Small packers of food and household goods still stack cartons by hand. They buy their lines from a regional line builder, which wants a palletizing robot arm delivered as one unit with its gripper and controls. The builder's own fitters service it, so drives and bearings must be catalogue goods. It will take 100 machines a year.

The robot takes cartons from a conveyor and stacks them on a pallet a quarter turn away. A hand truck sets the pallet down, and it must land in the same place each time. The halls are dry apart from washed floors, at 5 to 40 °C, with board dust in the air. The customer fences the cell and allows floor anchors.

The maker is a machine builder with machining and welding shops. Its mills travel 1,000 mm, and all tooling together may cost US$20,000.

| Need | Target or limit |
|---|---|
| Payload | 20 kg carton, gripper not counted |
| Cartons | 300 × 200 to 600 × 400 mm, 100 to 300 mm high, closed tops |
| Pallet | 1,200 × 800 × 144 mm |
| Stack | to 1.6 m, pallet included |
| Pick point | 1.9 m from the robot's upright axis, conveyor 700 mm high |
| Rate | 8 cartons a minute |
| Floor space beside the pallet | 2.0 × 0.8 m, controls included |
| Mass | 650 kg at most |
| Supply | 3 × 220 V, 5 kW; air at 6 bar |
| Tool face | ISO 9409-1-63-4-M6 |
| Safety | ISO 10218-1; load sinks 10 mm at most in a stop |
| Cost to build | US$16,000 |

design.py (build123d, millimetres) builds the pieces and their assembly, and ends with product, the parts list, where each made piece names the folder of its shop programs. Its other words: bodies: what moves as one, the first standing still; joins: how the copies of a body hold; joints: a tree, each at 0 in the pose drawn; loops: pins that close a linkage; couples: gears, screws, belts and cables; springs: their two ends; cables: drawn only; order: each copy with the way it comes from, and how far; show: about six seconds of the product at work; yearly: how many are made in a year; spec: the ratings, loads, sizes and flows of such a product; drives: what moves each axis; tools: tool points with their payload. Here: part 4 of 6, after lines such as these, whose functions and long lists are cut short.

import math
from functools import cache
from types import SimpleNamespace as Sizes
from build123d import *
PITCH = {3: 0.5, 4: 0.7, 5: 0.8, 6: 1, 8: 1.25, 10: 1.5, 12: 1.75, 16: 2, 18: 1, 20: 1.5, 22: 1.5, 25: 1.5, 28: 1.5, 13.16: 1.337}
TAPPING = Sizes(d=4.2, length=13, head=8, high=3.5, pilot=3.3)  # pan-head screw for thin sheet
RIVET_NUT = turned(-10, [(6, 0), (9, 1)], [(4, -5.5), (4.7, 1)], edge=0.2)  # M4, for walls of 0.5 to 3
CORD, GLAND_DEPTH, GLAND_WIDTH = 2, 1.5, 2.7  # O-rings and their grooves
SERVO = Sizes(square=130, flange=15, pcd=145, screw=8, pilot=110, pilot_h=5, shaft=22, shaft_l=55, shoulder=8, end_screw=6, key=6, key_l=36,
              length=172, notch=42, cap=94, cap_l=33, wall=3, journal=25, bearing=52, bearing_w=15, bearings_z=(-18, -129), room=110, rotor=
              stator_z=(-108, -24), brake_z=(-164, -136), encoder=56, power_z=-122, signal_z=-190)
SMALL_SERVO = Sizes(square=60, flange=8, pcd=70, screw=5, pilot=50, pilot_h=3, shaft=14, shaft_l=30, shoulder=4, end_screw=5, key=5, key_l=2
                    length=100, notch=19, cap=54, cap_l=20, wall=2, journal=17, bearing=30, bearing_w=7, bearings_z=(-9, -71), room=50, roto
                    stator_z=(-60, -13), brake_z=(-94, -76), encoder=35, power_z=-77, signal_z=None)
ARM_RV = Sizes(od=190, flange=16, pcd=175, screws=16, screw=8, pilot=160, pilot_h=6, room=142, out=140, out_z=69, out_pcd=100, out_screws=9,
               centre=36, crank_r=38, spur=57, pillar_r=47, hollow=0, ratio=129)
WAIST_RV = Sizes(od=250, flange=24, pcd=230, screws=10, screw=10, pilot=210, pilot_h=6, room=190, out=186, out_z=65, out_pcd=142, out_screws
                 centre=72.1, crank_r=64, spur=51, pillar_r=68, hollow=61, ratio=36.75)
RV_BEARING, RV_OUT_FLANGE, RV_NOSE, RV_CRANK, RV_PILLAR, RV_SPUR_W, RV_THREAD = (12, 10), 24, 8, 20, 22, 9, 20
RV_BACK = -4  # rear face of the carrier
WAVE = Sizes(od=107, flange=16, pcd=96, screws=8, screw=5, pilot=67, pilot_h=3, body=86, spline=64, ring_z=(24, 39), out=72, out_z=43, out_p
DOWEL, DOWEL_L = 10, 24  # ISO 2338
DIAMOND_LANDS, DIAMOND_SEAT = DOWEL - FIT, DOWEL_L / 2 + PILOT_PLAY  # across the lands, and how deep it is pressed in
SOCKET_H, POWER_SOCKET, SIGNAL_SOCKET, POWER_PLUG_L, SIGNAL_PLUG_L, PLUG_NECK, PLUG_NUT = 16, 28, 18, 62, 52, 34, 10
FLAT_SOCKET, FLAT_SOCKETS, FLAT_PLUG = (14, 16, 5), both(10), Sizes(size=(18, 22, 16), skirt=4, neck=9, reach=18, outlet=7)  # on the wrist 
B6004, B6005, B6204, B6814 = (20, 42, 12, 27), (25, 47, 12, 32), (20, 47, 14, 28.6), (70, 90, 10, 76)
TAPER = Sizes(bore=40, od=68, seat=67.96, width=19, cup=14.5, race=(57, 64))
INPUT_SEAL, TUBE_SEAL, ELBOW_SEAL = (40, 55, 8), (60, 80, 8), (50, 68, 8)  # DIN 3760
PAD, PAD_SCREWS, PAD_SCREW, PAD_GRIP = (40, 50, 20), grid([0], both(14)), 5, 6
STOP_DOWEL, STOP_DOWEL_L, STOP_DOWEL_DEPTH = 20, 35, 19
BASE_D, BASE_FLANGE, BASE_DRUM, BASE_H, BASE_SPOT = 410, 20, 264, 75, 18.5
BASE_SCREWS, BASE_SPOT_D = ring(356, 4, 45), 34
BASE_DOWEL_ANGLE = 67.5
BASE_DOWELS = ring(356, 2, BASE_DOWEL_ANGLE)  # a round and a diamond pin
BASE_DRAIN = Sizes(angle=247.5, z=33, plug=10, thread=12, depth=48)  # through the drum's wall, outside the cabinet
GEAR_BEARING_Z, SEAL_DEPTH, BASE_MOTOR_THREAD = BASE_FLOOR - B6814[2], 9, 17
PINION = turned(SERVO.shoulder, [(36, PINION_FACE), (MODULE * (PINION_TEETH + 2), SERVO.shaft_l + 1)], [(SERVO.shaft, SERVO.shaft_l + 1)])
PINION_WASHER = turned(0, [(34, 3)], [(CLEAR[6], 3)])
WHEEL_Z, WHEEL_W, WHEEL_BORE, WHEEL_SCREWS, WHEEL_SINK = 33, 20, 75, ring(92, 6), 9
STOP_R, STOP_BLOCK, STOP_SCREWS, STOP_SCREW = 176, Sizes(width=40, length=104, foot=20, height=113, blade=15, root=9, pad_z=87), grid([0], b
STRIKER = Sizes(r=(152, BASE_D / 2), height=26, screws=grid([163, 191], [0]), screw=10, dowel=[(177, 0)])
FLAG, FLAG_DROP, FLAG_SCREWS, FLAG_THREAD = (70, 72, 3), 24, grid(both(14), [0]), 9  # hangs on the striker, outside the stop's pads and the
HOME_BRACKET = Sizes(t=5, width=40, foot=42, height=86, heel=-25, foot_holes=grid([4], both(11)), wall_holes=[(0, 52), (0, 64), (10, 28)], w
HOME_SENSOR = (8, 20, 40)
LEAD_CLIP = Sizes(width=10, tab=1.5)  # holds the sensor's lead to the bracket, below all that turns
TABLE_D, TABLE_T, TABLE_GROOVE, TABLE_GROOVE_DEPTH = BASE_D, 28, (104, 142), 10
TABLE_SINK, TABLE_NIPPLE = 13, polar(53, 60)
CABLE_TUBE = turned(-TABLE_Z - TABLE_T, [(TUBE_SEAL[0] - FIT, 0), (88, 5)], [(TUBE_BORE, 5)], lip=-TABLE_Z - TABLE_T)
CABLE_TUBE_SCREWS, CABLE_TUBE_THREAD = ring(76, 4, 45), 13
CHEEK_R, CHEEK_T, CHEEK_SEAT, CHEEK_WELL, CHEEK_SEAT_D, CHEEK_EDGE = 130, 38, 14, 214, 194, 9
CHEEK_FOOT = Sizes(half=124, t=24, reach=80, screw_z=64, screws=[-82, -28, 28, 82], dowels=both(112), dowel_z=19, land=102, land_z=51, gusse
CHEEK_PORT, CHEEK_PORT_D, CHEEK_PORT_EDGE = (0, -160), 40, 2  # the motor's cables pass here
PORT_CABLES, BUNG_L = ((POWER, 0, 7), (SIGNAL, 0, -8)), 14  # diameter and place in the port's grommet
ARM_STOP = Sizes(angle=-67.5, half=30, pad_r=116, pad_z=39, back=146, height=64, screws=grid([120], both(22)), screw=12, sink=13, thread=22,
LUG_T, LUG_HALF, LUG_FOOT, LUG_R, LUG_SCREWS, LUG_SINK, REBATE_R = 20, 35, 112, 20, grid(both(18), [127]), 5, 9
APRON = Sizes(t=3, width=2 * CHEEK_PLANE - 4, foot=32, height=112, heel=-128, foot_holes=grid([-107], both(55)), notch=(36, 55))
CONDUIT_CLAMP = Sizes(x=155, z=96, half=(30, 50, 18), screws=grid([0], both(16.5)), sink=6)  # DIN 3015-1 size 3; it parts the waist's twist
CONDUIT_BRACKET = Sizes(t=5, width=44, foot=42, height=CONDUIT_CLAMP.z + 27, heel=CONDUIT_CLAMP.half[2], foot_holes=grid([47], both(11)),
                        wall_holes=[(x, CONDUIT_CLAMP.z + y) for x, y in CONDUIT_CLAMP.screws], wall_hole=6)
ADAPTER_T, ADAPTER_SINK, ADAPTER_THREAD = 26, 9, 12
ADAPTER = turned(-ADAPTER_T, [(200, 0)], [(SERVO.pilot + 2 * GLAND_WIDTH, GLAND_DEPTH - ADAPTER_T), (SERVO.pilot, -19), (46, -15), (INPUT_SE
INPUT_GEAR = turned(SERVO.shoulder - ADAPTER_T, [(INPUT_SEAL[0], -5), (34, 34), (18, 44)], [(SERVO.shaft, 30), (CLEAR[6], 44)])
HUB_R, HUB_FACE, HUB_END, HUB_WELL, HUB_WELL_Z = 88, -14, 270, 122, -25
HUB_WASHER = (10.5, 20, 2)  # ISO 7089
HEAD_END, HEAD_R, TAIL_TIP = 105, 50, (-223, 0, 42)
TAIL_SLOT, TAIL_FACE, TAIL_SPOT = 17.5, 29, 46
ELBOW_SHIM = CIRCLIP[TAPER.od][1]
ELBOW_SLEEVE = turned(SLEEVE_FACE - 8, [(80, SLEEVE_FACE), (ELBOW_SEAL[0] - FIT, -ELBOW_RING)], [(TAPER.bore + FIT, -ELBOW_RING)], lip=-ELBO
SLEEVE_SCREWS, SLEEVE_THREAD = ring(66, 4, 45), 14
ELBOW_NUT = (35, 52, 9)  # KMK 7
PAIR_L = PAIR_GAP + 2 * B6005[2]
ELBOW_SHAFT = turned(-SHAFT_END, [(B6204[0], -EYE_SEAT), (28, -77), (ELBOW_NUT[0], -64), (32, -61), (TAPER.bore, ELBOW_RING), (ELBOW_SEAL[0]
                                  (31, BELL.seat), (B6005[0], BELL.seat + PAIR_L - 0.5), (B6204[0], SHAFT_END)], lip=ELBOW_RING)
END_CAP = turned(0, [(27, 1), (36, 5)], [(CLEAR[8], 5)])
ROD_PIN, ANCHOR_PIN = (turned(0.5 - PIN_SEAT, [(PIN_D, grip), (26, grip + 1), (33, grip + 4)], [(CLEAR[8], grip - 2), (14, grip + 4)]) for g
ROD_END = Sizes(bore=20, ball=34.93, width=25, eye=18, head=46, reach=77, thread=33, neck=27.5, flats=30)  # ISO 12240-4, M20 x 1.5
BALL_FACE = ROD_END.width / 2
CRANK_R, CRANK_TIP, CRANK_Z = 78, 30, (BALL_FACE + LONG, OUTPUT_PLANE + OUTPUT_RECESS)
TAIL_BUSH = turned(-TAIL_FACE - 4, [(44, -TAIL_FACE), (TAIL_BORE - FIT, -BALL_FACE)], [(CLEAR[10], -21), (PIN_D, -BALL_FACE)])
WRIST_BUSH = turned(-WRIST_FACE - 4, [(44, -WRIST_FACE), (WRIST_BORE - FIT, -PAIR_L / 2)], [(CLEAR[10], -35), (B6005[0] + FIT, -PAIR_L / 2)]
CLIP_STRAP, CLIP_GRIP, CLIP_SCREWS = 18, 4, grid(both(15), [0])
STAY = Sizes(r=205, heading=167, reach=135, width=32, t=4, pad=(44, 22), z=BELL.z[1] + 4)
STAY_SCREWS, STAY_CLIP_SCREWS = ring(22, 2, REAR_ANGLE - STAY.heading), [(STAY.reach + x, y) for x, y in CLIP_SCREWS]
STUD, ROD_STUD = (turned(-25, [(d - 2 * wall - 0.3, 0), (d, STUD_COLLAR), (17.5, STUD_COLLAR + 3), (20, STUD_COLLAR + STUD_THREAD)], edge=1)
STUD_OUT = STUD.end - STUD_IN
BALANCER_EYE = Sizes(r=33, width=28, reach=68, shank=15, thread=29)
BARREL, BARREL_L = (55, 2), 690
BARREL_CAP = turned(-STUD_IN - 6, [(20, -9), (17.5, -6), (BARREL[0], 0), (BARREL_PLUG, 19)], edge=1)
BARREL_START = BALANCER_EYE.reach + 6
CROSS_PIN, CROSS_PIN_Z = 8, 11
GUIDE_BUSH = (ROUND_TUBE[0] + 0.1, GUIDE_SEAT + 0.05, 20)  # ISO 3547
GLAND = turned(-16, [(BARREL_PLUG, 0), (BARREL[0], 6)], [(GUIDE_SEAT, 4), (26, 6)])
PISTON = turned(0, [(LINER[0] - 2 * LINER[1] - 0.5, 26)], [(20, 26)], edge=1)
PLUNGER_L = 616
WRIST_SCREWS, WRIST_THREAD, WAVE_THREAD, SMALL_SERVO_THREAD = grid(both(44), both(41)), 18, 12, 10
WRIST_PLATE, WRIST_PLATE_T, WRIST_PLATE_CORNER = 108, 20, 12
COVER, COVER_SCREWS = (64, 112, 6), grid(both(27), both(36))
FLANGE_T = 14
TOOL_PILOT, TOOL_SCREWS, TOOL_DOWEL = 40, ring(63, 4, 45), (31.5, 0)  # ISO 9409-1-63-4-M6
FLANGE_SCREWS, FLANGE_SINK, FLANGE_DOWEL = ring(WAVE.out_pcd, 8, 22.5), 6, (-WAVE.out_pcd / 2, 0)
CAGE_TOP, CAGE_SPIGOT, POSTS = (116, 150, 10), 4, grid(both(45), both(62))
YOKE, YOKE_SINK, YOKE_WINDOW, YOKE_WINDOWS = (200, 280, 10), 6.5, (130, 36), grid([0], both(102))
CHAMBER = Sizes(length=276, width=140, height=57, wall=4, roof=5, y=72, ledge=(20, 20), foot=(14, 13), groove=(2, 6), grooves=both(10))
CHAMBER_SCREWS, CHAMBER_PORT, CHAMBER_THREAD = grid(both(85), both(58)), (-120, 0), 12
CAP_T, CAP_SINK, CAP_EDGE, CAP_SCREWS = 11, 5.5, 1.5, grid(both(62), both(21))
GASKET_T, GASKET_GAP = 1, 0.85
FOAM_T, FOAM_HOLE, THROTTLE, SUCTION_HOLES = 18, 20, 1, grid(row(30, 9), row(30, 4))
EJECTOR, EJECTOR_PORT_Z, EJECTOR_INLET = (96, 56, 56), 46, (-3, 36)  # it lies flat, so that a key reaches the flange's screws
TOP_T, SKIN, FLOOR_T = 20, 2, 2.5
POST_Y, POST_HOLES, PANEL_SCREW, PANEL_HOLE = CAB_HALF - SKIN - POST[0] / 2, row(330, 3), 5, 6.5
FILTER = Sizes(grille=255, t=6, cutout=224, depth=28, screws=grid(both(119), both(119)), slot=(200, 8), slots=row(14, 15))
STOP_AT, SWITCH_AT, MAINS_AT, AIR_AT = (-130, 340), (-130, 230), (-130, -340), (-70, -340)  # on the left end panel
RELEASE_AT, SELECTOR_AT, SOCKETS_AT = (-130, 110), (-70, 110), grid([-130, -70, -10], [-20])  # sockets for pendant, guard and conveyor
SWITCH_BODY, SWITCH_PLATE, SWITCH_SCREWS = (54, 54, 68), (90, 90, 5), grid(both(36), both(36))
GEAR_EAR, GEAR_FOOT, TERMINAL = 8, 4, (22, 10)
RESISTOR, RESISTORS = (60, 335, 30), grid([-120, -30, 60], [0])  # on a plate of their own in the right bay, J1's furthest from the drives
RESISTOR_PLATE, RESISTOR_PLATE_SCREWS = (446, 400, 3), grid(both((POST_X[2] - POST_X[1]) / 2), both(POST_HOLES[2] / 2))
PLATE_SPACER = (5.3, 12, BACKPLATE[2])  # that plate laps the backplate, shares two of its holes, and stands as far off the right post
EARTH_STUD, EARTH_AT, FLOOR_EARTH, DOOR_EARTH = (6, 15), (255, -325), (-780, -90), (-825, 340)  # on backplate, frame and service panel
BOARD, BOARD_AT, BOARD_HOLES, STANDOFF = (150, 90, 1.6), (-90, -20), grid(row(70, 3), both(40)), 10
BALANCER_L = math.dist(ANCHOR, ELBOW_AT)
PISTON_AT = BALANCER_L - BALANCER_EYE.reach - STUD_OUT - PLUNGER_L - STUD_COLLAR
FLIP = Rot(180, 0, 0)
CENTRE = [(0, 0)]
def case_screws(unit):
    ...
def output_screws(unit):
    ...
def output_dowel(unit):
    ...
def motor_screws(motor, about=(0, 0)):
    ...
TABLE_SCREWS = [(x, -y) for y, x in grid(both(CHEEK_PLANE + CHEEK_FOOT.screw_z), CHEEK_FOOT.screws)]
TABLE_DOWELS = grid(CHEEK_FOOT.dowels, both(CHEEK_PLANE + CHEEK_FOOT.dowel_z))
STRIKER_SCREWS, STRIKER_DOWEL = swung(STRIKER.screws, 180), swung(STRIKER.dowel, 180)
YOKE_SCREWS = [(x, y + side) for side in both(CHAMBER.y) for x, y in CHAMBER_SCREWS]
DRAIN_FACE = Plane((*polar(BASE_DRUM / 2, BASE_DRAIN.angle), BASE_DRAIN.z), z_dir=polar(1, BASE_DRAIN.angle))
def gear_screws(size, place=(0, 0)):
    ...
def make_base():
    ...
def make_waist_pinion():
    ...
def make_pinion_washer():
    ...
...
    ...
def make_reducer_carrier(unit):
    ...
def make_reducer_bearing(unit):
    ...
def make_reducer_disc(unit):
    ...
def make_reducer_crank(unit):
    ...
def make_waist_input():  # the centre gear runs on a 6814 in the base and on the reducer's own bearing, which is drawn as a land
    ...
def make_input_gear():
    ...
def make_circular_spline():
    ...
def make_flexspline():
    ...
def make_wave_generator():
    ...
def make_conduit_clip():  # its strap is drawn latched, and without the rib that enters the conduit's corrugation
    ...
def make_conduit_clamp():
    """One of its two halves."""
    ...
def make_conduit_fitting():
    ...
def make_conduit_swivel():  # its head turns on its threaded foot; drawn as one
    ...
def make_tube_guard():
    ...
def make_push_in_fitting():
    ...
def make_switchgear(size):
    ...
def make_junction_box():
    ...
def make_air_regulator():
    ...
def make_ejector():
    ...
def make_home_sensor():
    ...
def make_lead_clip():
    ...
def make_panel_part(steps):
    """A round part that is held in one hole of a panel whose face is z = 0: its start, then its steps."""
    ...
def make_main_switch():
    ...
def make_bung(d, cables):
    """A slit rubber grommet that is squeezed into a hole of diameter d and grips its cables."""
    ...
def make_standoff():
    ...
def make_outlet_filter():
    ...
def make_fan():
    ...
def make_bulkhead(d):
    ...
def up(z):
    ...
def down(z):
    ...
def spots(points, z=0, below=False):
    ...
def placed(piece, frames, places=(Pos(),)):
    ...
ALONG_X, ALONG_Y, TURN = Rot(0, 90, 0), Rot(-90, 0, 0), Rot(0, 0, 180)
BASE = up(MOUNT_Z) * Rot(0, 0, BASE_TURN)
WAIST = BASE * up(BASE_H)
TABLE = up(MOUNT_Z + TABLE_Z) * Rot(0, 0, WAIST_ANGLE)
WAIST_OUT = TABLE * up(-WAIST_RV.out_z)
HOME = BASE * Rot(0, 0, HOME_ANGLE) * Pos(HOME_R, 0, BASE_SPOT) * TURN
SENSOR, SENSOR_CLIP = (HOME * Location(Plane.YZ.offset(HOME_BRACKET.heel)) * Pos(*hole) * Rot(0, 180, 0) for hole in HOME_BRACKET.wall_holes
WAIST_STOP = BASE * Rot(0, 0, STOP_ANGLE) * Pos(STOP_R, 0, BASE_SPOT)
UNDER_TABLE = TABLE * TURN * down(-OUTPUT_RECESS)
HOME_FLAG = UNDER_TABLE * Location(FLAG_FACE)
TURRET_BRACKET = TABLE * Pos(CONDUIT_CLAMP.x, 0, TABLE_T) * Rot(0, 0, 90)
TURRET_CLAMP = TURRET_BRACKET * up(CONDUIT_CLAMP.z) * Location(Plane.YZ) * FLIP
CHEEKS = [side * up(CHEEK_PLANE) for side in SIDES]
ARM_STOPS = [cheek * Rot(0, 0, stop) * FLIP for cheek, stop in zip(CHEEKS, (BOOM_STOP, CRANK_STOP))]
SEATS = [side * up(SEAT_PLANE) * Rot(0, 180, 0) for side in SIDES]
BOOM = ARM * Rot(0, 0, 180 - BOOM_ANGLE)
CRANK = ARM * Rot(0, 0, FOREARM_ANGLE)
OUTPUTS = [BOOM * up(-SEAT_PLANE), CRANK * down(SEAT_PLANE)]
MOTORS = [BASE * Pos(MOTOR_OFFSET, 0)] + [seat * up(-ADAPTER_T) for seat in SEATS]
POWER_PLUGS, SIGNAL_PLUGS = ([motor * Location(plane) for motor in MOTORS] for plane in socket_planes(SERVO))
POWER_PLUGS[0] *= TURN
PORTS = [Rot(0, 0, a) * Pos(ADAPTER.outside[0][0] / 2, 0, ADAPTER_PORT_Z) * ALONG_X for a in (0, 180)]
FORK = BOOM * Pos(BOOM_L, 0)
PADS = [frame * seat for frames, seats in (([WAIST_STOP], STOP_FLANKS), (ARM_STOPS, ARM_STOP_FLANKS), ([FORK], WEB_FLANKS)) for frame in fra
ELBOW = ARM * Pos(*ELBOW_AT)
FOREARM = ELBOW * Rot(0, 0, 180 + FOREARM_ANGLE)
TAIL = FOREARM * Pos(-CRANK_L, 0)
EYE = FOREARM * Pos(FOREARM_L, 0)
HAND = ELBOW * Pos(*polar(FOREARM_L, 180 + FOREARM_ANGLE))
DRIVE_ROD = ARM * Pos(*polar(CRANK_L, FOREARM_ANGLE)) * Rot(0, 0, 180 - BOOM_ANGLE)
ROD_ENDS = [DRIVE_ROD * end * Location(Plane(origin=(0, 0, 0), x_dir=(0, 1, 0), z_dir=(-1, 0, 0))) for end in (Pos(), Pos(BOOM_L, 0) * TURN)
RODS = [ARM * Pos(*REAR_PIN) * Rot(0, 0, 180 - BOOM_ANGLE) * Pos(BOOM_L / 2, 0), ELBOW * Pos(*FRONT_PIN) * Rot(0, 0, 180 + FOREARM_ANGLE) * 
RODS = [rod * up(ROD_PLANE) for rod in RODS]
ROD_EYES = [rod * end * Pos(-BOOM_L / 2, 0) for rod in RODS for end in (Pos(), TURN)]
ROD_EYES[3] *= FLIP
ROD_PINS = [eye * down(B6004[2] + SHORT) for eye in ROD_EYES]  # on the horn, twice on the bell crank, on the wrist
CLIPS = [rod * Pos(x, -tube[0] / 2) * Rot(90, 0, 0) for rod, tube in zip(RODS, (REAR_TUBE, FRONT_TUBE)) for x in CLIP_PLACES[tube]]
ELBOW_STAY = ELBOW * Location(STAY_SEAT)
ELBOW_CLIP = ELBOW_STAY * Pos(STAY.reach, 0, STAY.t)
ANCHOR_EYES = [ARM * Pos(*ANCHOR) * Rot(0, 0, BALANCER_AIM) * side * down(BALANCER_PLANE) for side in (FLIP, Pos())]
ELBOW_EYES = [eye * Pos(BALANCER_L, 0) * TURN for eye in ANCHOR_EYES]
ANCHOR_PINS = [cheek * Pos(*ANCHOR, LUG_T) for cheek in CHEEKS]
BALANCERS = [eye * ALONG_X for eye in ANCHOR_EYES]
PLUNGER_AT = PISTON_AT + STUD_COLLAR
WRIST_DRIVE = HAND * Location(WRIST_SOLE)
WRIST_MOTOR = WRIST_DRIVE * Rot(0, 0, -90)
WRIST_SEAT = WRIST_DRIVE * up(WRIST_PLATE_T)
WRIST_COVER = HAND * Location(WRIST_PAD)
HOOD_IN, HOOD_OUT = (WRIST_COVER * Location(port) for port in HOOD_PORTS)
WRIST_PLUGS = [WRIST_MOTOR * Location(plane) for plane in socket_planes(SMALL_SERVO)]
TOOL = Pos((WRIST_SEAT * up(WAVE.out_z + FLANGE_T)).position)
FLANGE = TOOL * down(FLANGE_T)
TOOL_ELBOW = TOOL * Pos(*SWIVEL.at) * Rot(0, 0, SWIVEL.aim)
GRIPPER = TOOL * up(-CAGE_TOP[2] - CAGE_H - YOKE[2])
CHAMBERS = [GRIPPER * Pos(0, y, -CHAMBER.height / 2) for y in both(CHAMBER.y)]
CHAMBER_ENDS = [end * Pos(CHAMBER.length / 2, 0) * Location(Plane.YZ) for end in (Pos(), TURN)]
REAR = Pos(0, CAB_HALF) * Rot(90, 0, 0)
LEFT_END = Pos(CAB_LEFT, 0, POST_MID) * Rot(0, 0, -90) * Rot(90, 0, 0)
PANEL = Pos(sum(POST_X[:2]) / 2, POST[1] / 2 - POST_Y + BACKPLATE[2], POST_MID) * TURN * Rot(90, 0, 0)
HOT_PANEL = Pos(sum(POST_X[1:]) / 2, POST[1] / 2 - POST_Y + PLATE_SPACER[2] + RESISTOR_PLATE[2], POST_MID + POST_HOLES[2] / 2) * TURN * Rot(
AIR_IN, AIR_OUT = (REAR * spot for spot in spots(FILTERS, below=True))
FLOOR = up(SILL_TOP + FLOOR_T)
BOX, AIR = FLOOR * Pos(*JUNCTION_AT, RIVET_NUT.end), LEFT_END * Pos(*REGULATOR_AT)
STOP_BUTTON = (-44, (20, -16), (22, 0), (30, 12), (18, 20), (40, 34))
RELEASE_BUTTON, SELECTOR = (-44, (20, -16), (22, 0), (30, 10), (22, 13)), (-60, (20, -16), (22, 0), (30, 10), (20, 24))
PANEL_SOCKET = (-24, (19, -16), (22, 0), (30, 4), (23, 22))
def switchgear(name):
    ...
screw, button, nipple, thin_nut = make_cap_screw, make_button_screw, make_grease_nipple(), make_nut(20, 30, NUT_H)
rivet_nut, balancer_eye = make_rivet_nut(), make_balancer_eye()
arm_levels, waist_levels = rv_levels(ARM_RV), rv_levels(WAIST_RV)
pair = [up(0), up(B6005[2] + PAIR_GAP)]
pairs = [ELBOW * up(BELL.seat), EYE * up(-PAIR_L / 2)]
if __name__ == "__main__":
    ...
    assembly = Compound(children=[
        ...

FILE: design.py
        *switchgear("Wrist drive"),  # Wrist drive
        *switchgear("Controller"),  # Controller
        *switchgear("Safety relay"),  # Safety relay
        *switchgear("Power supply"),  # Power supply
        *switchgear("Control breaker"),  # Control breaker
        *switchgear("Encoder battery"),  # Encoder battery
        *switchgear("Distribution block"),  # Distribution block
        *switchgear("Contactor"),  # Contactor
        *switchgear("Mains filter"),  # Mains filter
        *switchgear("Breaker"),  # Breaker
        *placed(screw(4, 8), [PANEL], spots(GEAR_SCREWS, GEAR_FOOT)),  # Switchgear screw
        HOT_PANEL * up(-RESISTOR_PLATE[2]) * make_resistor_plate(),  # Resistor plate-1
        *placed(make_ring(*PLATE_SPACER), [HOT_PANEL], spots(RESISTOR_PLATE_SCREWS[:2], -RESISTOR_PLATE[2], True)),  # Plate spacer
        *placed(button(PANEL_SCREW, 16), [HOT_PANEL], spots(RESISTOR_PLATE_SCREWS)),  # Resistor plate screw
        *placed(make_switchgear(RESISTOR), [HOT_PANEL], spots(RESISTORS)),  # Braking resistor
        *placed(screw(4, 8), [HOT_PANEL], spots(RESISTOR_SCREWS, GEAR_FOOT)),  # Resistor screw
        *placed(make_standoff(), [PANEL], spots(BOARD_SCREWS)),  # Board standoff
        PANEL * Pos(*BOARD_AT, STANDOFF) * make_brake_board(),  # Brake board-1
        *placed(screw(3, 6), [PANEL], spots(BOARD_SCREWS, STANDOFF + BOARD[2])),  # Board screw
        *placed(rivet_nut, [FLOOR], spots(FLOOR_SCREWS)),  # Floor nut
        BOX * make_junction_box(),  # Junction box-1
        AIR * make_air_regulator(),  # Air regulator-1
        *placed(make_tapping_screw(), [LEFT_END], spots(REGULATOR_SCREWS, GEAR_FOOT)),  # Regulator screw
        *placed(screw(4, 16), [FLOOR], spots(FLOOR_SCREWS, RIVET_NUT.end + GEAR_FOOT)),  # Floor screw
        LEFT_END * Pos(*STOP_AT) * make_panel_part(STOP_BUTTON),  # Stop button-1
        LEFT_END * Pos(*RELEASE_AT) * make_panel_part(RELEASE_BUTTON),  # Release button-1
        LEFT_END * Pos(*SELECTOR_AT) * make_panel_part(SELECTOR),  # Release selector-1
        LEFT_END * Pos(*SOCKETS_AT[0]) * make_panel_part(PANEL_SOCKET),  # Pendant socket-1
        LEFT_END * Pos(*SOCKETS_AT[1]) * make_panel_part(PANEL_SOCKET),  # Guard socket-1
        LEFT_END * Pos(*SOCKETS_AT[2]) * make_panel_part(PANEL_SOCKET),  # Conveyor socket-1
        *placed(make_nut(22, 30, 7), [LEFT_END], spots([STOP_AT, RELEASE_AT, SELECTOR_AT, *SOCKETS_AT], -SKIN, True)),  # Panel nut
        LEFT_END * Pos(*SWITCH_AT) * make_main_switch(),  # Main switch-1
        *placed(make_tapping_screw(), [LEFT_END * Pos(*SWITCH_AT)], spots(SWITCH_SCREWS, SWITCH_PLATE[2])),  # Main switch screw
        AIR_IN * make_fan(),  # Fan-1
        AIR_OUT * make_outlet_filter(),  # Outlet filter-1
        *placed(make_tapping_screw(), [REAR], spots(FILTER_SCREWS, -FILTER.t, True)),  # Filter screw
        LEFT_END * Pos(*MAINS_AT) * make_bulkhead(12),  # Mains gland-1
        LEFT_END * Pos(*AIR_AT) * make_bulkhead(8),  # Air inlet-1
        *placed(thin_nut, [LEFT_END], spots([MAINS_AT, AIR_AT], -SKIN, True)),  # Bulkhead nut
        # base and waist
        BASE * make_base(),  # Base-1
        *placed(screw(16, 35), [BASE], spots(BASE_SCREWS, BASE_SPOT)),  # Base screw
        BASE * Pos(*BASE_DOWELS[0], -DOWEL_L / 2) * make_dowel(DOWEL, DOWEL_L),  # Base dowel-1
        BASE * Pos(*BASE_DOWELS[1], -DOWEL_L / 2) * Rot(0, 0, BASE_DOWEL_ANGLE) * make_diamond_pin(),  # Base diamond pin-1
        BASE * up(GEAR_BEARING_Z - SEAL_DEPTH) * make_shaft_seal(*TUBE_SEAL),  # Tube seal-1
        BASE * up(GEAR_BEARING_Z) * make_inner_ring(B6814),  # Gear bearing inner-1
        BASE * up(GEAR_BEARING_Z) * make_outer_ring(B6814),  # Gear bearing outer-1
        BASE * Location(DRAIN_FACE) * make_set_screw(BASE_DRAIN.plug, 10),  # Waist drain plug-1
        WAIST_STOP * make_stop_block(),  # Stop block-1
        *placed(screw(STOP_SCREW, 55), [WAIST_STOP], spots(STOP_SCREWS, STOP_BLOCK.foot)),  # Stop block screw
        UNDER_TABLE * make_striker(),  # Striker-1
        *placed(screw(STRIKER.screw, 50), [TABLE], spots(STRIKER_SCREWS, TABLE_T)),  # Striker screw
        UNDER_TABLE * Pos(*STRIKER.dowel[0], -DOWEL_L / 2) * make_dowel(DOWEL, DOWEL_L),  # Striker dowel-1
        HOME_FLAG * make_home_flag(),  # Home flag-1
        *placed(button(5, 10), [HOME_FLAG], spots(FLAG_SCREWS, FLAG[2])),  # Flag screw
        *placed(make_dowel(STOP_DOWEL, STOP_DOWEL_L), ARM_STOPS, spots(ARM_STOP.dowel, -STOP_DOWEL_L / 2)),  # Stop dowel
        *placed(make_stop_pad(), PADS),  # Stop pad
        *placed(button(PAD_SCREW, 12), PADS[:6], spots(PAD_SCREWS, PAD_GRIP)),  # Pad screw
        *placed(button(PAD_SCREW, 16), PADS[6:], spots(PAD_SCREWS, PAD_GRIP)),  # Elbow pad screw
        HOME * make_home_bracket(),  # Home bracket-1
        *placed(screw(6, 16), [HOME], spots(HOME_BRACKET.foot_holes, HOME_BRACKET.t)),  # Home bracket screw
        SENSOR * make_home_sensor(),  # Home sensor-1
        *placed(screw(3, 10), [SENSOR], spots([(0, -12), (0, 0)], HOME_SENSOR[0] - 3)),  # Home sensor screw
        SENSOR_CLIP * make_lead_clip(),  # Lead clip-1
        SENSOR_CLIP * up(LEAD_CLIP.tab) * screw(3, 6),  # Lead clip screw-1
        WAIST * make_reducer_case(WAIST_RV),  # Waist reducer case-1
        WAIST_OUT * make_reducer_carrier(WAIST_RV),  # Waist reducer output-1
        *placed(make_reducer_bearing(WAIST_RV), [WAIST], [up(RV_BACK), up(waist_levels[2])]),  # Waist main bearing
        *placed(make_reducer_disc(WAIST_RV), [WAIST_OUT * up(waist_levels[0] + 1)], [up(0), up(waist_levels[3] + 1)]),  # Waist cycloid disc
        *placed(make_reducer_crank(WAIST_RV), [WAIST_OUT], spots(rv_cranks(WAIST_RV))),  # Waist eccentric
        WAIST * make_waist_input(),  # Waist reducer input-1
        WAIST * up(-WAIST_RV.pilot_h / 2) * make_o_ring(WAIST_RV.pilot - 2 * GLAND_DEPTH),  # Waist O-ring-1
        *placed(screw(10, 40), [WAIST], spots(case_screws(WAIST_RV), WAIST_RV.flange)),  # Waist case screw
        BASE * up(WHEEL_Z) * make_waist_wheel(),  # Waist wheel-1
        *placed(screw(6, 20), [BASE], spots(WHEEL_SCREWS, WHEEL_Z + WHEEL_SINK, True)),  # Wheel screw
        MOTORS[0] * make_waist_pinion(),  # Waist pinion-1
        MOTORS[0] * up(PINION.end) * make_pinion_washer(),  # Pinion washer-1
        MOTORS[0] * up(PINION.end + PINION_WASHER.end) * button(6, 16),  # Pinion screw-1
        # turret
        TABLE * make_turret_table(),  # Turret table-1
        *placed(screw(12, 30), [TABLE], spots(output_screws(WAIST_RV), TABLE_T - TABLE_SINK)),  # Table screw
        *placed(make_diamond_pin(DIAMOND_LANDS), [TABLE], spots(output_dowel(WAIST_RV), DIAMOND_SEAT, True)),  # Table diamond pin
        TABLE * Pos(*TABLE_NIPPLE, TABLE_T) * nipple,  # Waist nipple-1
        TABLE * up(TABLE_T) * make_cable_tube(),  # Cable tube-1
        *placed(make_tube_guard(), [TABLE * up(TABLE_T)], [up(CABLE_TUBE.end), down(CABLE_TUBE.start)]),  # Tube guard
        TABLE * up(TABLE_T - GLAND_DEPTH / 2) * make_o_ring(TUBE_SEAL[0]),  # Tube O-ring-1
        *placed(screw(5, 16), [TABLE], spots(CABLE_TUBE_SCREWS, TABLE_T + CABLE_TUBE.end)),  # Cable tube screw
        TABLE * up(TABLE_T) * make_turret_apron(),  # Turret apron-1
        *placed(screw(6, 16), [TABLE], spots(APRON.foot_holes, TABLE_T + APRON.t)),  # Apron screw
        TURRET_BRACKET * make_conduit_bracket(),  # Conduit bracket-1
        *placed(screw(6, 16), [TURRET_BRACKET], spots(CONDUIT_BRACKET.foot_holes, CONDUIT_BRACKET.t)),  # Conduit bracket screw
        *placed(make_conduit_clamp(), [TURRET_CLAMP], [FLIP, Pos()]),  # Conduit clamp
        *placed(screw(6, 35), [TURRET_CLAMP], spots(CONDUIT_CLAMP.screws, CONDUIT_CLAMP.half[2] - CONDUIT_CLAMP.sink)),  # Conduit clamp screw
        CHEEKS[0] * make_boom_cheek(),  # Boom cheek-1
        CHEEKS[1] * make_crank_cheek(),  # Crank cheek-1
        *placed(screw(12, 45), [TABLE], spots(TABLE_SCREWS, TABLE_T + CHEEK_FOOT.t)),  # Cheek screw
        *placed(make_dowel(DOWEL, DOWEL_L), [TABLE], spots(TABLE_DOWELS[:2], TABLE_T - DOWEL_L / 2)),  # Cheek dowel
        *placed(make_diamond_pin(DIAMOND_LANDS), [TABLE], spots(TABLE_DOWELS[2:], TABLE_T - DIAMOND_SEAT)),  # Cheek diamond pin
        *placed(make_bung(CHEEK_PORT_D, PORT_CABLES), CHEEKS, spots([CHEEK_PORT], CHEEK_T)),  # Cheek grommet
        *placed(make_balancer_lug(), CHEEKS),  # Balancer lug
        *placed(screw(10, 30), CHEEKS, spots(LUG_SCREWS, CHEEK_T - LUG_SINK)),  # Lug screw
        *placed(make_arm_stop(), ARM_STOPS),  # Arm stop
        *placed(screw(ARM_STOP.screw, 70), ARM_STOPS, spots(ARM_STOP.screws, ARM_STOP.height - ARM_STOP.sink)),  # Arm stop screw
        # shoulder drives
        *placed(make_reducer_case(ARM_RV), SEATS),  # Arm reducer case
        *placed(make_reducer_carrier(ARM_RV), OUTPUTS),  # Arm reducer output
        *placed(make_reducer_bearing(ARM_RV), SEATS, [up(RV_BACK), up(arm_levels[2])]),  # Arm main bearing
        *placed(make_reducer_disc(ARM_RV), OUTPUTS, [up(arm_levels[0] + 1), up(arm_levels[0] + arm_levels[3] + 2)]),  # Arm cycloid disc
        *placed(make_reducer_crank(ARM_RV), OUTPUTS, spots(rv_cranks(ARM_RV))),  # Arm eccentric
        *placed(make_input_gear(), SEATS),  # Arm input gear
        *placed(screw(6, 25), SEATS, [up(INPUT_GEAR.end)]),  # Input gear screw
        *placed(make_o_ring(ARM_RV.pilot - 2 * GLAND_DEPTH), SEATS, [up(-ARM_RV.pilot_h / 2)]),  # Reducer O-ring
        *placed(make_motor_adapter(), SEATS),  # Motor adapter
        *placed(make_shaft_seal(*INPUT_SEAL), SEATS, [up(ADAPTER.inside[2][1])]),  # Input seal
        *placed(screw(8, 45), SEATS, spots(case_screws(ARM_RV), ADAPTER_SINK - ADAPTER_T, True)),  # Adapter screw
        *placed(nipple, SEATS, PORTS[:1]),  # Arm nipple
        *placed(make_set_screw(6, 6), SEATS, PORTS[1:]),  # Arm drain plug
        *placed(make_diamond_pin(DIAMOND_LANDS), OUTPUTS, spots(output_dowel(ARM_RV), ARM_RV.out_z + DIAMOND_SEAT, True)),  # Output diamond pin
        # the three main servos
        *placed(make_servo_frame(SERVO), MOTORS),  # Servo frame
        *placed(make_servo_stator(SERVO), MOTORS),  # Servo stator
        *placed(make_servo_rotor(SERVO), MOTORS),  # Servo rotor
        *placed(make_ring(SERVO.journal + 0.1, SERVO.bearing, SERVO.bearing_w), MOTORS, [up(z) for z in SERVO.bearings_z]),  # Servo bearing
        *placed(make_servo_brake(SERVO), MOTORS),  # Servo brake
        *placed(make_servo_encoder(SERVO), MOTORS),  # Servo encoder
        *placed(make_servo_cap(SERVO), MOTORS),  # Servo cap
        *placed(make_servo_key(SERVO), MOTORS),  # Servo key
        *placed(make_o_ring(SERVO.pilot), MOTORS, [up(GLAND_DEPTH / 2)]),  # Servo O-ring
        *placed(screw(8, 30), MOTORS[:1], spots(motor_screws(SERVO), -SERVO.flange, True)),  # Waist servo screw
        *placed(screw(8, 25), MOTORS[1:], spots(motor_screws(SERVO), -SERVO.flange, True)),  # Arm servo screw
        *placed(make_power_plug(), POWER_PLUGS),  # Power plug
        *placed(make_encoder_plug(), SIGNAL_PLUGS),  # Encoder plug
        # boom, crank and drive rod
        BOOM * make_boom_hub(),  # Boom hub-1
        BOOM * Pos(HUB_END, 0) * make_boom_tube(),  # Boom tube-1
        FORK * make_boom_fork(),  # Boom fork-1
        *placed(make_ring(*HUB_WASHER), [BOOM], spots(output_screws(ARM_RV), HUB_WELL_Z)),  # Hub washer
        *placed(screw(10, 40), [BOOM], spots(output_screws(ARM_RV), HUB_WELL_Z + HUB_WASHER[2])),  # Hub screw
        CRANK * make_crank(),  # Crank-1
        *placed(screw(10, 35), [CRANK], spots(output_screws(ARM_RV), CRANK_Z[0], True)),  # Crank screw
        DRIVE_ROD * make_crank_pin(),  # Crank pin-1
        DRIVE_ROD * down(-BALL_FACE - END_CAP.end) * screw(8, 16),  # Crank pin screw-1
        *placed(make_long_spacer(), ANCHOR_PINS),  # Long spacer
        *placed(make_rod_end_body(), ROD_ENDS),  # Rod end
        *placed(make_rod_end_ball(), ROD_ENDS),  # Rod end ball
        *placed(thin_nut, ROD_ENDS, [down(-ROD_END.reach)]),  # Rod nut
        *placed(make_rod_stud(), ROD_ENDS, [up(-ROD_END.reach - STUD_OUT)]),  # Rod stud
        ROD_ENDS[0] * down(-ROD_END.reach - STUD_OUT) * make_drive_tube(),  # Drive tube-1
        # elbow and forearm
        FORK * make_elbow_shaft(),  # Elbow shaft-1
        FORK * make_elbow_sleeve(),  # Elbow sleeve-1
        *placed(screw(6, 20), [FORK], spots(SLEEVE_SCREWS, ELBOW_SLEEVE.start, True)),  # Sleeve screw
        FORK * down(ELBOW_SLEEVE.start) * make_elbow_nut(),  # Elbow nut-1
        FORK * make_preload_ring(),  # Preload ring-1
        FORK * make_elbow_spacer(),  # Elbow spacer-1

        *placed(make_taper_cup(), [FORK], [up(ELBOW_SHIM / 2), down(-ELBOW_SHIM / 2)]),  # Elbow bearing cup
        *placed(make_taper_cone(), [FORK], [up(ELBOW_SHIM / 2), down(-ELBOW_SHIM / 2)]),  # Elbow bearing cone
        FOREARM * up(-ELBOW_SHIM / 2) * make_circlip(TAPER.od),  # Elbow circlip-1
        *placed(make_shaft_seal(*ELBOW_SEAL), [FOREARM], [up(TAIL_FACE - ELBOW_SEAL[2]), down(ELBOW_SEAL[2] - TAIL_FACE)]),  # Elbow seal
        *placed(make_end_cap(), [eye * down(-B6204[2] / 2) for eye in ELBOW_EYES] + [DRIVE_ROD * down(-BALL_FACE)]),  # End cap
        *placed(screw(8, 20), ELBOW_EYES, [down(-B6204[2] / 2 - END_CAP.end)]),  # End cap screw
        FOREARM * make_forearm_head(),  # Forearm head-1
        FOREARM * Pos(HEAD_END, 0) * make_forearm_tube(),  # Forearm tube-1
        EYE * make_forearm_eye(),  # Forearm eye-1
        TAIL * make_tail_pin(),  # Tail pin-1
        TAIL * make_tail_bush(),  # Tail bush-1
        TAIL * down(TAIL_BUSH.start) * screw(10, 30),  # Tail screw-1
        # levelling linkage
        ELBOW * make_bell_crank(),  # Bell crank-1
        *placed(make_inner_ring(B6005), pairs, pair),  # Pivot bearing inner
        *placed(make_outer_ring(B6005), pairs, pair),  # Pivot bearing outer
        *placed(make_inner_spacer(), pairs, [up(B6005[2])]),  # Inner spacer
        *placed(make_outer_spacer(), pairs, [up(B6005[2])]),  # Outer spacer
        *placed(make_circlip(B6005[1]), pairs, [up(PAIR_L)]),  # Pivot circlip
        RODS[0] * make_rear_rod_tube(),  # Rear rod tube-1
        *placed(make_rear_rod_eye(), ROD_EYES[:2]),  # Rear rod eye
        RODS[1] * make_front_rod_tube(),  # Front rod tube-1
        *placed(make_front_rod_eye(), ROD_EYES[2:]),  # Front rod eye
        *placed(make_inner_ring(B6004), ROD_EYES, [up(-B6004[2]), up(0)]),  # Rod bearing inner
        *placed(make_outer_ring(B6004), ROD_EYES, [up(-B6004[2]), up(0)]),  # Rod bearing outer
        *placed(make_circlip(B6004[1]), ROD_EYES, [up(B6004[2])]),  # Rod circlip
        *placed(make_rod_pin(), ROD_PINS),  # Rod pin
        *placed(screw(8, 45), ROD_PINS, [up(ROD_PIN.inside[0][1])]),  # Rod pin screw
        *placed(make_short_spacer(), ROD_PINS),  # Short spacer
        ELBOW_STAY * make_conduit_stay(),  # Conduit stay-1
        *placed(button(6, 16), [ELBOW_STAY], spots(STAY_SCREWS, STAY.t)),  # Stay screw
        *placed(rivet_nut, CLIPS, spots(CLIP_SCREWS)),  # Clip nut
        *placed(make_conduit_clip(), CLIPS + [ELBOW_CLIP]),  # Conduit clip
        *placed(button(4, 16), CLIPS, spots(CLIP_SCREWS, CLIP_GRIP)),  # Clip screw
        *placed(button(4, 10), [ELBOW_CLIP], spots(CLIP_SCREWS, CLIP_GRIP)),  # Elbow clip screw
        # balancers
        *placed(balancer_eye, ANCHOR_EYES),  # Anchor eye
        *placed(balancer_eye, ELBOW_EYES),  # Balancer eye
        *placed(make_inner_ring(B6204), ANCHOR_EYES + ELBOW_EYES, [up(-B6204[2] / 2)]),  # Eye bearing inner
        *placed(make_outer_ring(B6204), ANCHOR_EYES + ELBOW_EYES, [up(-B6204[2] / 2)]),  # Eye bearing outer
        *placed(make_circlip(B6204[1]), ANCHOR_EYES + ELBOW_EYES, [up(B6204[2] / 2)]),  # Eye circlip
        *placed(make_anchor_pin(), ANCHOR_PINS),  # Anchor pin
        *placed(screw(8, 40), ANCHOR_PINS, [up(ANCHOR_PIN.inside[0][1])]),  # Anchor pin screw
        *placed(make_barrel_cap(), BALANCERS, [up(BARREL_START)]),  # Barrel cap
        *placed(make_balancer_barrel(), BALANCERS, [up(BARREL_START)]),  # Balancer barrel
        *placed(make_barrel_liner(), BALANCERS, [up(BARREL_START + BARREL_CAP.end)]),  # Barrel liner
        *placed(make_dowel(CROSS_PIN, BARREL[0]), BALANCERS, [Pos(-BARREL[0] / 2, 0, BARREL_START + CROSS_PIN_Z) * ALONG_X]),  # Barrel pin
        *placed(make_barrel_nose(), BALANCERS, [up(BARREL_START + BARREL_L)]),  # Barrel nose
        *placed(make_ring(*GUIDE_BUSH), BALANCERS, [up(BARREL_START + BARREL_L + GLAND.start)]),  # Guide bush
        *placed(make_plunger_tube(), BALANCERS, [up(PLUNGER_AT)]),  # Plunger tube
        *placed(make_plunger_stud(), BALANCERS, [down(PLUNGER_AT), up(PLUNGER_AT + PLUNGER_L)]),  # Plunger stud
        *placed(make_spring_seat(), BALANCERS, [down(PISTON_AT)]),  # Spring seat
        *placed(thin_nut, BALANCERS, [down(PISTON_AT - PISTON.end), down(BALANCER_L - BALANCER_EYE.reach) * Rot(0, 0, 30)]),  # Plunger nut
        *placed(make_balancer_spring(), BALANCERS, [up(PISTON_AT)]),  # Balancer spring
        # wrist
        HAND * make_wrist_housing(),  # Wrist housing-1
        HAND * make_wrist_shaft(),  # Wrist shaft-1
        HAND * make_wrist_bush(),  # Wrist bush-1
        HAND * down(WRIST_BUSH.start) * screw(10, 35),  # Wrist shaft screw-1
        WRIST_DRIVE * make_wrist_plate(),  # Wrist plate-1
        *placed(screw(6, 35), [WRIST_SEAT], spots(WRIST_SCREWS)),  # Wrist plate screw
        WRIST_MOTOR * make_servo_frame(SMALL_SERVO),  # Wrist servo frame-1
        WRIST_MOTOR * make_servo_stator(SMALL_SERVO),  # Wrist servo stator-1
        WRIST_MOTOR * make_servo_rotor(SMALL_SERVO),  # Wrist servo rotor-1
        *placed(make_ring(SMALL_SERVO.journal + 0.1, SMALL_SERVO.bearing, SMALL_SERVO.bearing_w), [WRIST_MOTOR], [up(z) for z in SMALL_SERVO.bearings_z]),  # Wrist servo bearing
        WRIST_MOTOR * make_servo_brake(SMALL_SERVO),  # Wrist servo brake-1
        WRIST_MOTOR * make_servo_encoder(SMALL_SERVO),  # Wrist servo encoder-1
        WRIST_MOTOR * make_servo_cap(SMALL_SERVO),  # Wrist servo cap-1
        WRIST_MOTOR * make_servo_key(SMALL_SERVO),  # Wrist servo key-1
        *placed(screw(5, 16), [WRIST_MOTOR], spots(motor_screws(SMALL_SERVO), -SMALL_SERVO.flange, True)),  # Wrist servo screw
        WRIST_MOTOR * up(WRIST_PLATE_T) * make_wave_generator(),  # Wave generator-1
        WRIST_MOTOR * up(SMALL_SERVO.shaft_l + 4) * screw(5, 12),  # Wave generator screw-1
        WRIST_SEAT * make_circular_spline(),  # Circular spline-1
        WRIST_SEAT * up(WAVE.ring_z[0]) * make_ring(WAVE.out + 0.06, WAVE.body, WAVE.ring_z[1] - WAVE.ring_z[0]),  # Crossed roller bearing-1
        FLANGE * up(-WAVE.out_z) * make_flexspline(),  # Flexspline-1
        WRIST_SEAT * up(-GLAND_DEPTH / 2) * make_o_ring(WAVE.pilot),  # Wrist O-ring-1
        *placed(screw(5, 25), [WRIST_SEAT], spots(case_screws(WAVE), WAVE.flange)),  # Wrist reducer screw
        FLANGE * make_tool_flange(),  # Tool flange-1
        FLANGE * Pos(*FLANGE_DOWEL, -7) * make_dowel(6, 16),  # Flange dowel-1
        *placed(screw(5, 16), [FLANGE], spots(FLANGE_SCREWS, FLANGE_T - FLANGE_SINK)),  # Flange screw
        WRIST_PLUGS[0] * make_flat_plug(),  # Wrist power plug-1
        WRIST_PLUGS[1] * make_flat_plug(),  # Wrist encoder plug-1
        *placed(screw(3, 16), WRIST_PLUGS, [up(FLAT_PLUG.size[2] - FLAT_PLUG.skirt)]),  # Wrist plug screw
        WRIST_COVER * make_wrist_cover(),  # Wrist cover-1
        *placed(button(4, 12), [WRIST_COVER], spots(COVER_SCREWS, COVER[2])),  # Cover screw
        HOOD_IN * make_conduit_fitting(),  # Conduit fitting-1
        # gripper
        TOOL * make_cage_plate(),  # Cage plate-1
        *placed(make_conduit_swivel(), [TOOL_ELBOW, HOOD_OUT]),  # Conduit swivel
        TOOL * Pos(*TOOL_DOWEL, -8) * make_dowel(6, 16),  # Tool dowel-1
        *placed(screw(6, 20), [TOOL], spots(TOOL_SCREWS, -CAGE_TOP[2], True)),  # Tool screw
        *placed(make_cage_post(), [GRIPPER], spots(POSTS, YOKE[2])),  # Cage post
        *placed(screw(6, 20), [TOOL], spots(POSTS)),  # Post top screw
        *placed(screw(6, 16), [GRIPPER], spots(POSTS, YOKE_SINK, True)),  # Post foot screw
        GRIPPER * make_gripper_yoke(),  # Gripper yoke-1
        *placed(screw(6, 20), [GRIPPER], spots(YOKE_SCREWS, YOKE[2])),  # Chamber screw
        GRIPPER * up(YOKE[2]) * make_ejector(),  # Ejector-1
        *placed(screw(4, 12), [GRIPPER], spots(gear_screws(EJECTOR), YOKE[2] + GEAR_FOOT)),  # Ejector screw
        *placed(make_vacuum_chamber(), CHAMBERS),  # Vacuum chamber
        *placed(make_cap_gasket(), CHAMBERS, CHAMBER_ENDS),  # Cap gasket
        *placed(make_chamber_cap(), CHAMBERS, [end * up(GASKET_GAP) for end in CHAMBER_ENDS]),  # Chamber cap
        *placed(screw(5, 16), CHAMBERS, [end * spot for end in CHAMBER_ENDS for spot in spots(CAP_SCREWS, GASKET_GAP + CAP_T - CAP_SINK)]),  # Cap screw
        *placed(make_push_in_fitting(), CHAMBERS, spots([CHAMBER_PORT], CHAMBER.height / 2)),  # Vacuum fitting
        *placed(make_foam_pad(), CHAMBERS, [up(-CHAMBER.height / 2 - FOAM_T)]),  # Foam pad
    ])


# ---------------------------------------------------------------- parts list

ORANGE, WHITE, BLACK = "#f2481c paint", "#e6e8ec paint", "blackened steel"
S235, S355, C45, CRMO, DC01, INOX = "mild steel S235", "structural steel S355", "steel C45", "alloy steel 42CrMo4", "steel DC01", "stainless steel 304"
IRON, A356, AL6061 = "cast iron", "aluminium A356", "aluminium 6061-T6"
SERVO_NAME = "AC servo motor 130 mm, 220 V 2 kW, 7.7 N m, 2500 rpm, 24 V brake, shaft seal, 23-bit multi-turn absolute encoder, battery-backed"
SMALL_SERVO_NAME = "AC servo motor 60 mm, 220 V 400 W, 1.27 N m, 3000 rpm, 24 V brake, shaft seal, 23-bit multi-turn absolute encoder, battery-backed"
ARM_RV_NAME = "two-stage cycloidal reducer, size 80N, 129 to 1, 784 N m"
WAIST_RV_NAME = "hollow two-stage cycloidal reducer, size 100C, 36.75 to 1, 980 N m"
WAVE_NAME = "strain wave reducer unit 25, 50 to 1, 39 N m, with crossed roller bearing"


def made(names, material, finish, **more):
    return {name: {"folder": name.lower().replace(" ", "_"), "material": material, "finish": finish, **more} for name in names.split(", ")}


def standard(names, what, **more):
    return {name: {"bought": what, **more} for name in names.split(", ")}


def unit(name, what, material, finish, grams, threads=()):
    return {name: {"bought": what, "material": material, "finish": finish, "grams": grams, **({"threads": list(threads)} if threads else {})}}


def threads(d, points, z0, z1, male=False, pitch=None):
    return [{"male": male, "d": d, "pitch": pitch or PITCH[d], "from": [x, y, z0], "to": [x, y, z1]} for x, y in points]


def servo_parts(prefix, what, motor, grams):
    looks = {"frame": ("aluminium", "black paint"), "stator": ("copper and electrical steel", "copper"), "rotor": ("steel", "bright steel"), "bearing": ("bearing steel", "ground steel"),
             "brake": ("steel", "zinc steel"), "encoder": ("FR4", "green plastic"), "cap": ("aluminium", "black paint"), "key": (C45, "bright steel")}
    cut = {"rotor": threads(motor.end_screw, CENTRE, motor.shaft_l, motor.shaft_l - 2.6 * motor.end_screw)}
    if motor.signal_z:  # the sockets take the plugs' coupling nuts
        cut |= {name: [{"male": True, "d": d, "pitch": PITCH[d], "from": list(face.origin), "to": list(face.offset(-PLUG_NUT).origin)}]
                for name, d, face in zip(("frame", "cap"), (POWER_SOCKET, SIGNAL_SOCKET), socket_planes(motor))}
    else:  # or their screws
        cut["frame"] = [{"male": False, "d": 3, "pitch": PITCH[3], "from": list(face.origin), "to": list(face.offset(-FLAT_SOCKET[2]).origin)} for face in socket_planes(motor)]
    return {k: v for (name, look), mass in zip(looks.items(), grams) for k, v in unit(f"{prefix} {name}", what, *look, mass, cut.get(name, ())).items()}


def reducer_parts(prefix, what, rv, grams):
    names = {"reducer case": "bright steel", "reducer output": "grey steel", "main bearing": "ground steel", "cycloid disc": "grey steel", "eccentric": BLACK}
    out = threads(rv.out_screw, output_screws(rv), rv.out_z, rv.out_z - RV_THREAD)
    return {k: v for (name, look), mass in zip(names.items(), grams) for k, v in unit(f"{prefix} {name}", what, "alloy steel", look, mass, out * ("output" in name)).items()}


# Cap screws are class 12.9. All on arm and gripper go in with medium threadlocker, those that enter a grease room with sealant; listed dry
CAP_SCREWS_BY_SIZE = {
    "M3x6": "Board screw, Lead clip screw", "M3x10": "Home sensor screw", "M3x16": "Wrist plug screw", "M4x8": "Switchgear screw, Resistor screw", "M4x12": "Ejector screw",
    "M4x16": "Floor screw", "M5x12": "Wave generator screw", "M5x16": "Cable tube screw, Wrist servo screw, Flange screw, Cap screw", "M5x25": "Wrist reducer screw",
    "M6x16": "Home bracket screw, Apron screw, Conduit bracket screw, Post foot screw", "M6x20": "Wheel screw, Sleeve screw, Tool screw, Post top screw, Chamber screw", "M6x25": "Input gear screw",
    "M6x35": "Wrist plate screw, Conduit clamp screw", "M8x12": "Castor screw", "M8x16": "Crank pin screw", "M8x20": "End cap screw", "M8x25": "Arm servo screw", "M8x30": "Waist servo screw",
    "M8x40": "Anchor pin screw", "M8x45": "Adapter screw, Rod pin screw", "M10x25": "Guide bar screw", "M10x30": "Lug screw, Tail screw", "M10x35": "Crank screw, Wrist shaft screw",
    "M10x40": "Waist case screw, Hub screw", "M10x50": "Striker screw", "M10x80": "Guide rod screw", "M12x30": "Table screw", "M12x45": "Cheek screw", "M12x70": "Arm stop screw",
    "M16x35": "Base screw", "M16x55": "Stop block screw"}
BUTTON_SCREWS_BY_SIZE = {"M4x10": "Elbow clip screw", "M4x12": "Cover screw", "M4x16": "Clip screw",
                         "M5x10": "Panel screw, Backplate screw, Handle screw, Lead plate screw, Flag screw",
                         "M5x12": "Pad screw", "M5x16": "Elbow pad screw, Resistor plate screw", "M6x16": "Pinion screw, Stay screw"}

PIECES = {
    **made("Top plate, Long rail, End rail, Cross rail, Frame post, Long sill, End sill, Cabinet floor, Deck front rail, Deck rear rail, Deck end rail, Deck bearer, Deck plate, Deck foot, Castor bar", S235, WHITE),
    **made("Harness plate, Lead plate, Guide bar, Guide wing", S235, WHITE),
    **made("Guide rod", C45, "zinc steel"),
    **made("Guide collar", "brass C360", "brass"),
    **made("Front panel, Knee panel, Switch panel, Service panel", DC01, WHITE),
    **made("Backplate, Resistor plate", "galvanised steel DX51D", "zinc steel"),
    **made("Brake board", "FR4", "green plastic"),
    **made("Base, Turret table, Boom cheek, Crank cheek", IRON, ORANGE),
    **made("Boom hub, Boom fork, Forearm head, Forearm eye, Bell crank, Wrist housing", A356, ORANGE),  # the foundry treats them to T6; no step of its own
    **made("Boom tube, Forearm tube, Wrist cover", AL6061, ORANGE),
    **made("Rear rod tube, Rear rod eye, Front rod tube, Front rod eye", S355, ORANGE),
    **made("Turret apron, Conduit stay", S235, ORANGE),
    **made("Stop block, Home bracket, Home flag, Conduit bracket", S235, BLACK),
    **made("Crush tube", S235, "zinc steel"),
    **made("Striker, Arm stop, Balancer lug, Crank, End cap, Pinion washer, Elbow sleeve, Tail bush, Wrist bush", C45, BLACK),
    **made("Short spacer, Long spacer, Inner spacer, Outer spacer, Elbow spacer, Preload ring, Cable tube", C45, BLACK),
    **made("Motor adapter, Tool flange", C45, "zinc steel"),
    **unit("Waist pinion", "stock spur gear with hub, module 3, 15 teeth, 30 wide, bored 22 with keyway 6, faced to 48 long", C45, "bright steel", 370),
    **unit("Waist wheel", "stock spur gear, module 3, 55 teeth, bored 75, faced to 20 wide, with six counterbored holes for M6", C45, "bright steel", 2600),
    **made("Crank pin, Tail pin, Wrist shaft, Anchor pin", CRMO, BLACK),
    **made("Rod pin", CRMO, "zinc steel"),
    **made("Elbow shaft", CRMO, BLACK, threads=threads(ELBOW_NUT[0], CENTRE, ELBOW_SHAFT.outside[1][1], ELBOW_SHAFT.outside[2][1], True, 1.5)),
    **made("Drive tube", S355, "zinc steel"),
    **made("Plunger tube, Balancer barrel", INOX, "stainless steel"),
    **made("Barrel nose", INOX, "stainless steel"),
    **made("Barrel cap", INOX, "stainless steel", threads=threads(20, CENTRE, BARREL_CAP.start, BARREL_CAP.outside[0][1], True)),
    **made("Rod stud", S355, "zinc steel", threads=threads(20, CENTRE, ROD_STUD.outside[2][1], ROD_STUD.end, True)),
    **made("Plunger stud", INOX, "stainless steel", threads=threads(20, CENTRE, STUD.outside[2][1], STUD.end, True)),
    **made("Spring seat", "phosphor bronze", "bronze", threads=threads(20, CENTRE, 0, PISTON.end)),
    **made("Balancer spring", "spring steel", BLACK),
    **{name: {"folder": "balancer_eye", "material": AL6061, "finish": finish,
              "threads": [{"male": False, "d": 20, "pitch": PITCH[20], "from": [BALANCER_EYE.reach, 0, 0], "to": [BALANCER_EYE.reach - BALANCER_EYE.thread, 0, 0]}]}
       for name, finish in (("Anchor eye", "black anodised aluminium"), ("Balancer eye", "aluminium"))},
    **made("Barrel liner", "acetal (POM)", "white plastic"),
    **made("Wrist plate", AL6061, "black anodised aluminium"),
    **made("Cage plate, Gripper yoke", AL6061, "aluminium"),
    **made("Cage post", "stainless steel 303", "stainless steel"),
    **made("Vacuum chamber", "aluminium 6063-T6", "aluminium"),
    **made("Chamber cap", AL6061, "#141c8c paint"),
    **made("Cap gasket", "rubber NBR", "black rubber"),
    **made("Foam pad", "foam", "black foam"),
    **{k: v for size, names in CAP_SCREWS_BY_SIZE.items() for k, v in standard(names, f"ISO4762 {size}", finish=BLACK).items()},
    **{k: v for size, names in BUTTON_SCREWS_BY_SIZE.items() for k, v in standard(names, f"ISO7380 {size}").items()},
    **standard("Main switch screw, Regulator screw, Filter screw", f"TAPPING {TAPPING.d}x{TAPPING.length}"),
    **standard("Earth stud", "STUD M{}x{}".format(*EARTH_STUD)),
    **standard("Earth nut", "ISO4032 M6"),
    **standard("Hub washer", "ISO7089 M10"),
    **standard("Waist drain plug", "ISO4026 M10x10"),
    **standard("Arm drain plug", "ISO4026 M6x6"),
    **standard("Rod nut, Plunger nut, Bulkhead nut", "ISO4035 M20x1.5"),
    **standard("Stop dowel", f"hardened dowel pin ISO 8734 {STOP_DOWEL} x {STOP_DOWEL_L}", material="bearing steel 100Cr6", finish="ground steel", grams=85),
    **unit("Base diamond pin", f"diamond locating pin {DOWEL} x {DOWEL_L}", "bearing steel 100Cr6", "ground steel", 12),
    **standard("Table diamond pin, Cheek diamond pin, Output diamond pin", f"hardened diamond locating pin {DOWEL} m6 x {DOWEL_L}, lands ground to {DIAMOND_LANDS:g}",
               material="bearing steel 100Cr6", finish="ground steel", grams=12),
    **standard("Base dowel, Striker dowel, Cheek dowel", f"ISO2338 {DOWEL}x{DOWEL_L}"),
    **standard("Tool dowel, Flange dowel", "ISO2338 6x16"),
    **standard("Barrel pin", f"ISO2338 {CROSS_PIN}x{BARREL[0]}"),
    **standard("Rod bearing inner, Rod bearing outer", "BEARING 6004"),
    **standard("Pivot bearing inner, Pivot bearing outer", "BEARING 6005"),
    **standard("Eye bearing inner, Eye bearing outer", "BEARING 6204"),
    **{f"{name} O-ring": {"bought": f"ORING {d:g}x{CORD}"} for name, d in (("Waist", WAIST_RV.pilot - 2 * GLAND_DEPTH), ("Reducer", ARM_RV.pilot - 2 * GLAND_DEPTH),
                                                                         ("Servo", SERVO.pilot), ("Tube", TUBE_SEAL[0]), ("Wrist", WAVE.pilot))},
    **unit("Gear bearing inner", "thin section ball bearing 6814, 70 x 90 x 10, 12 kN", "bearing steel 100Cr6", "ground steel", 54),
    **unit("Gear bearing outer", "thin section ball bearing 6814, 70 x 90 x 10, 12 kN", "bearing steel 100Cr6", "ground steel", 80),
    **unit("Elbow bearing cup", "taper roller bearing 32008, 40 x 68 x 19", "bearing steel 100Cr6", "ground steel", 90),
    **unit("Elbow bearing cone", "taper roller bearing 32008, 40 x 68 x 19", "bearing steel 100Cr6", "ground steel", 180),
    **unit("Elbow nut", "slotted shaft nut KMK 7 with its locking screw, M35 x 1.5", "steel", BLACK, 53, threads(ELBOW_NUT[0], CENTRE, 0, ELBOW_NUT[2], pitch=1.5)),
    **standard("Rod circlip", "bore circlip DIN 472 42 x 1.75", material="spring steel", finish=BLACK, grams=5, flexible=True),
    **standard("Pivot circlip, Eye circlip", "bore circlip DIN 472 47 x 1.75", material="spring steel", finish=BLACK, grams=6, flexible=True),
    **standard("Elbow circlip", "bore circlip DIN 472 68 x 2.5", material="spring steel", finish=BLACK, grams=16, flexible=True),
    **unit("Input seal", "rotary shaft seal 40 x 55 x 8, type A, nbr", "rubber NBR", "black rubber", 19),
    **unit("Tube seal", "rotary shaft seal 60 x 80 x 8, type A, nbr", "rubber NBR", "black rubber", 36),
    **unit("Elbow seal", "rotary shaft seal 50 x 68 x 8, type A, nbr", "rubber NBR", "black rubber", 28),
    **unit("Waist nipple", "grease nipple M6, DIN 71412 A, straight", "steel", "zinc steel", 3, threads(6, CENTRE, 0, -5.5, True)),
    **unit("Arm nipple", "grease nipple M6, DIN 71412 A, straight", "steel", "zinc steel", 3, threads(6, CENTRE, 0, -5.5, True)),
    **unit("Rod end", "female rod end M20 x 1.5, right-hand, bore 20, 42.5 kN", "steel", BLACK, 286, threads(20, CENTRE, -ROD_END.reach, ROD_END.thread - ROD_END.reach)),
    **unit("Rod end ball", "female rod end M20 x 1.5, right-hand, bore 20, 42.5 kN", "bearing steel", "chrome", 94),
    **unit("Guide bush", "wrapped bush 25 x 28 x 20, PTFE-lined", "bronze", "bronze", 19),
    **servo_parts("Servo", SERVO_NAME, SERVO, (3300, 2900, 1900, 130, 1500, 90, 220, 10)),
    **servo_parts("Wrist servo", SMALL_SERVO_NAME, SMALL_SERVO, (500, 380, 300, 18, 230, 30, 40, 4)),
    **reducer_parts("Arm", ARM_RV_NAME, ARM_RV, (2700, 3200, 300, 950, 300)),
    **unit("Arm input gear", ARM_RV_NAME, "alloy steel", "ground steel", 260),
    **reducer_parts("Waist", WAIST_RV_NAME, WAIST_RV, (6700, 6500, 550, 1450, 300)),
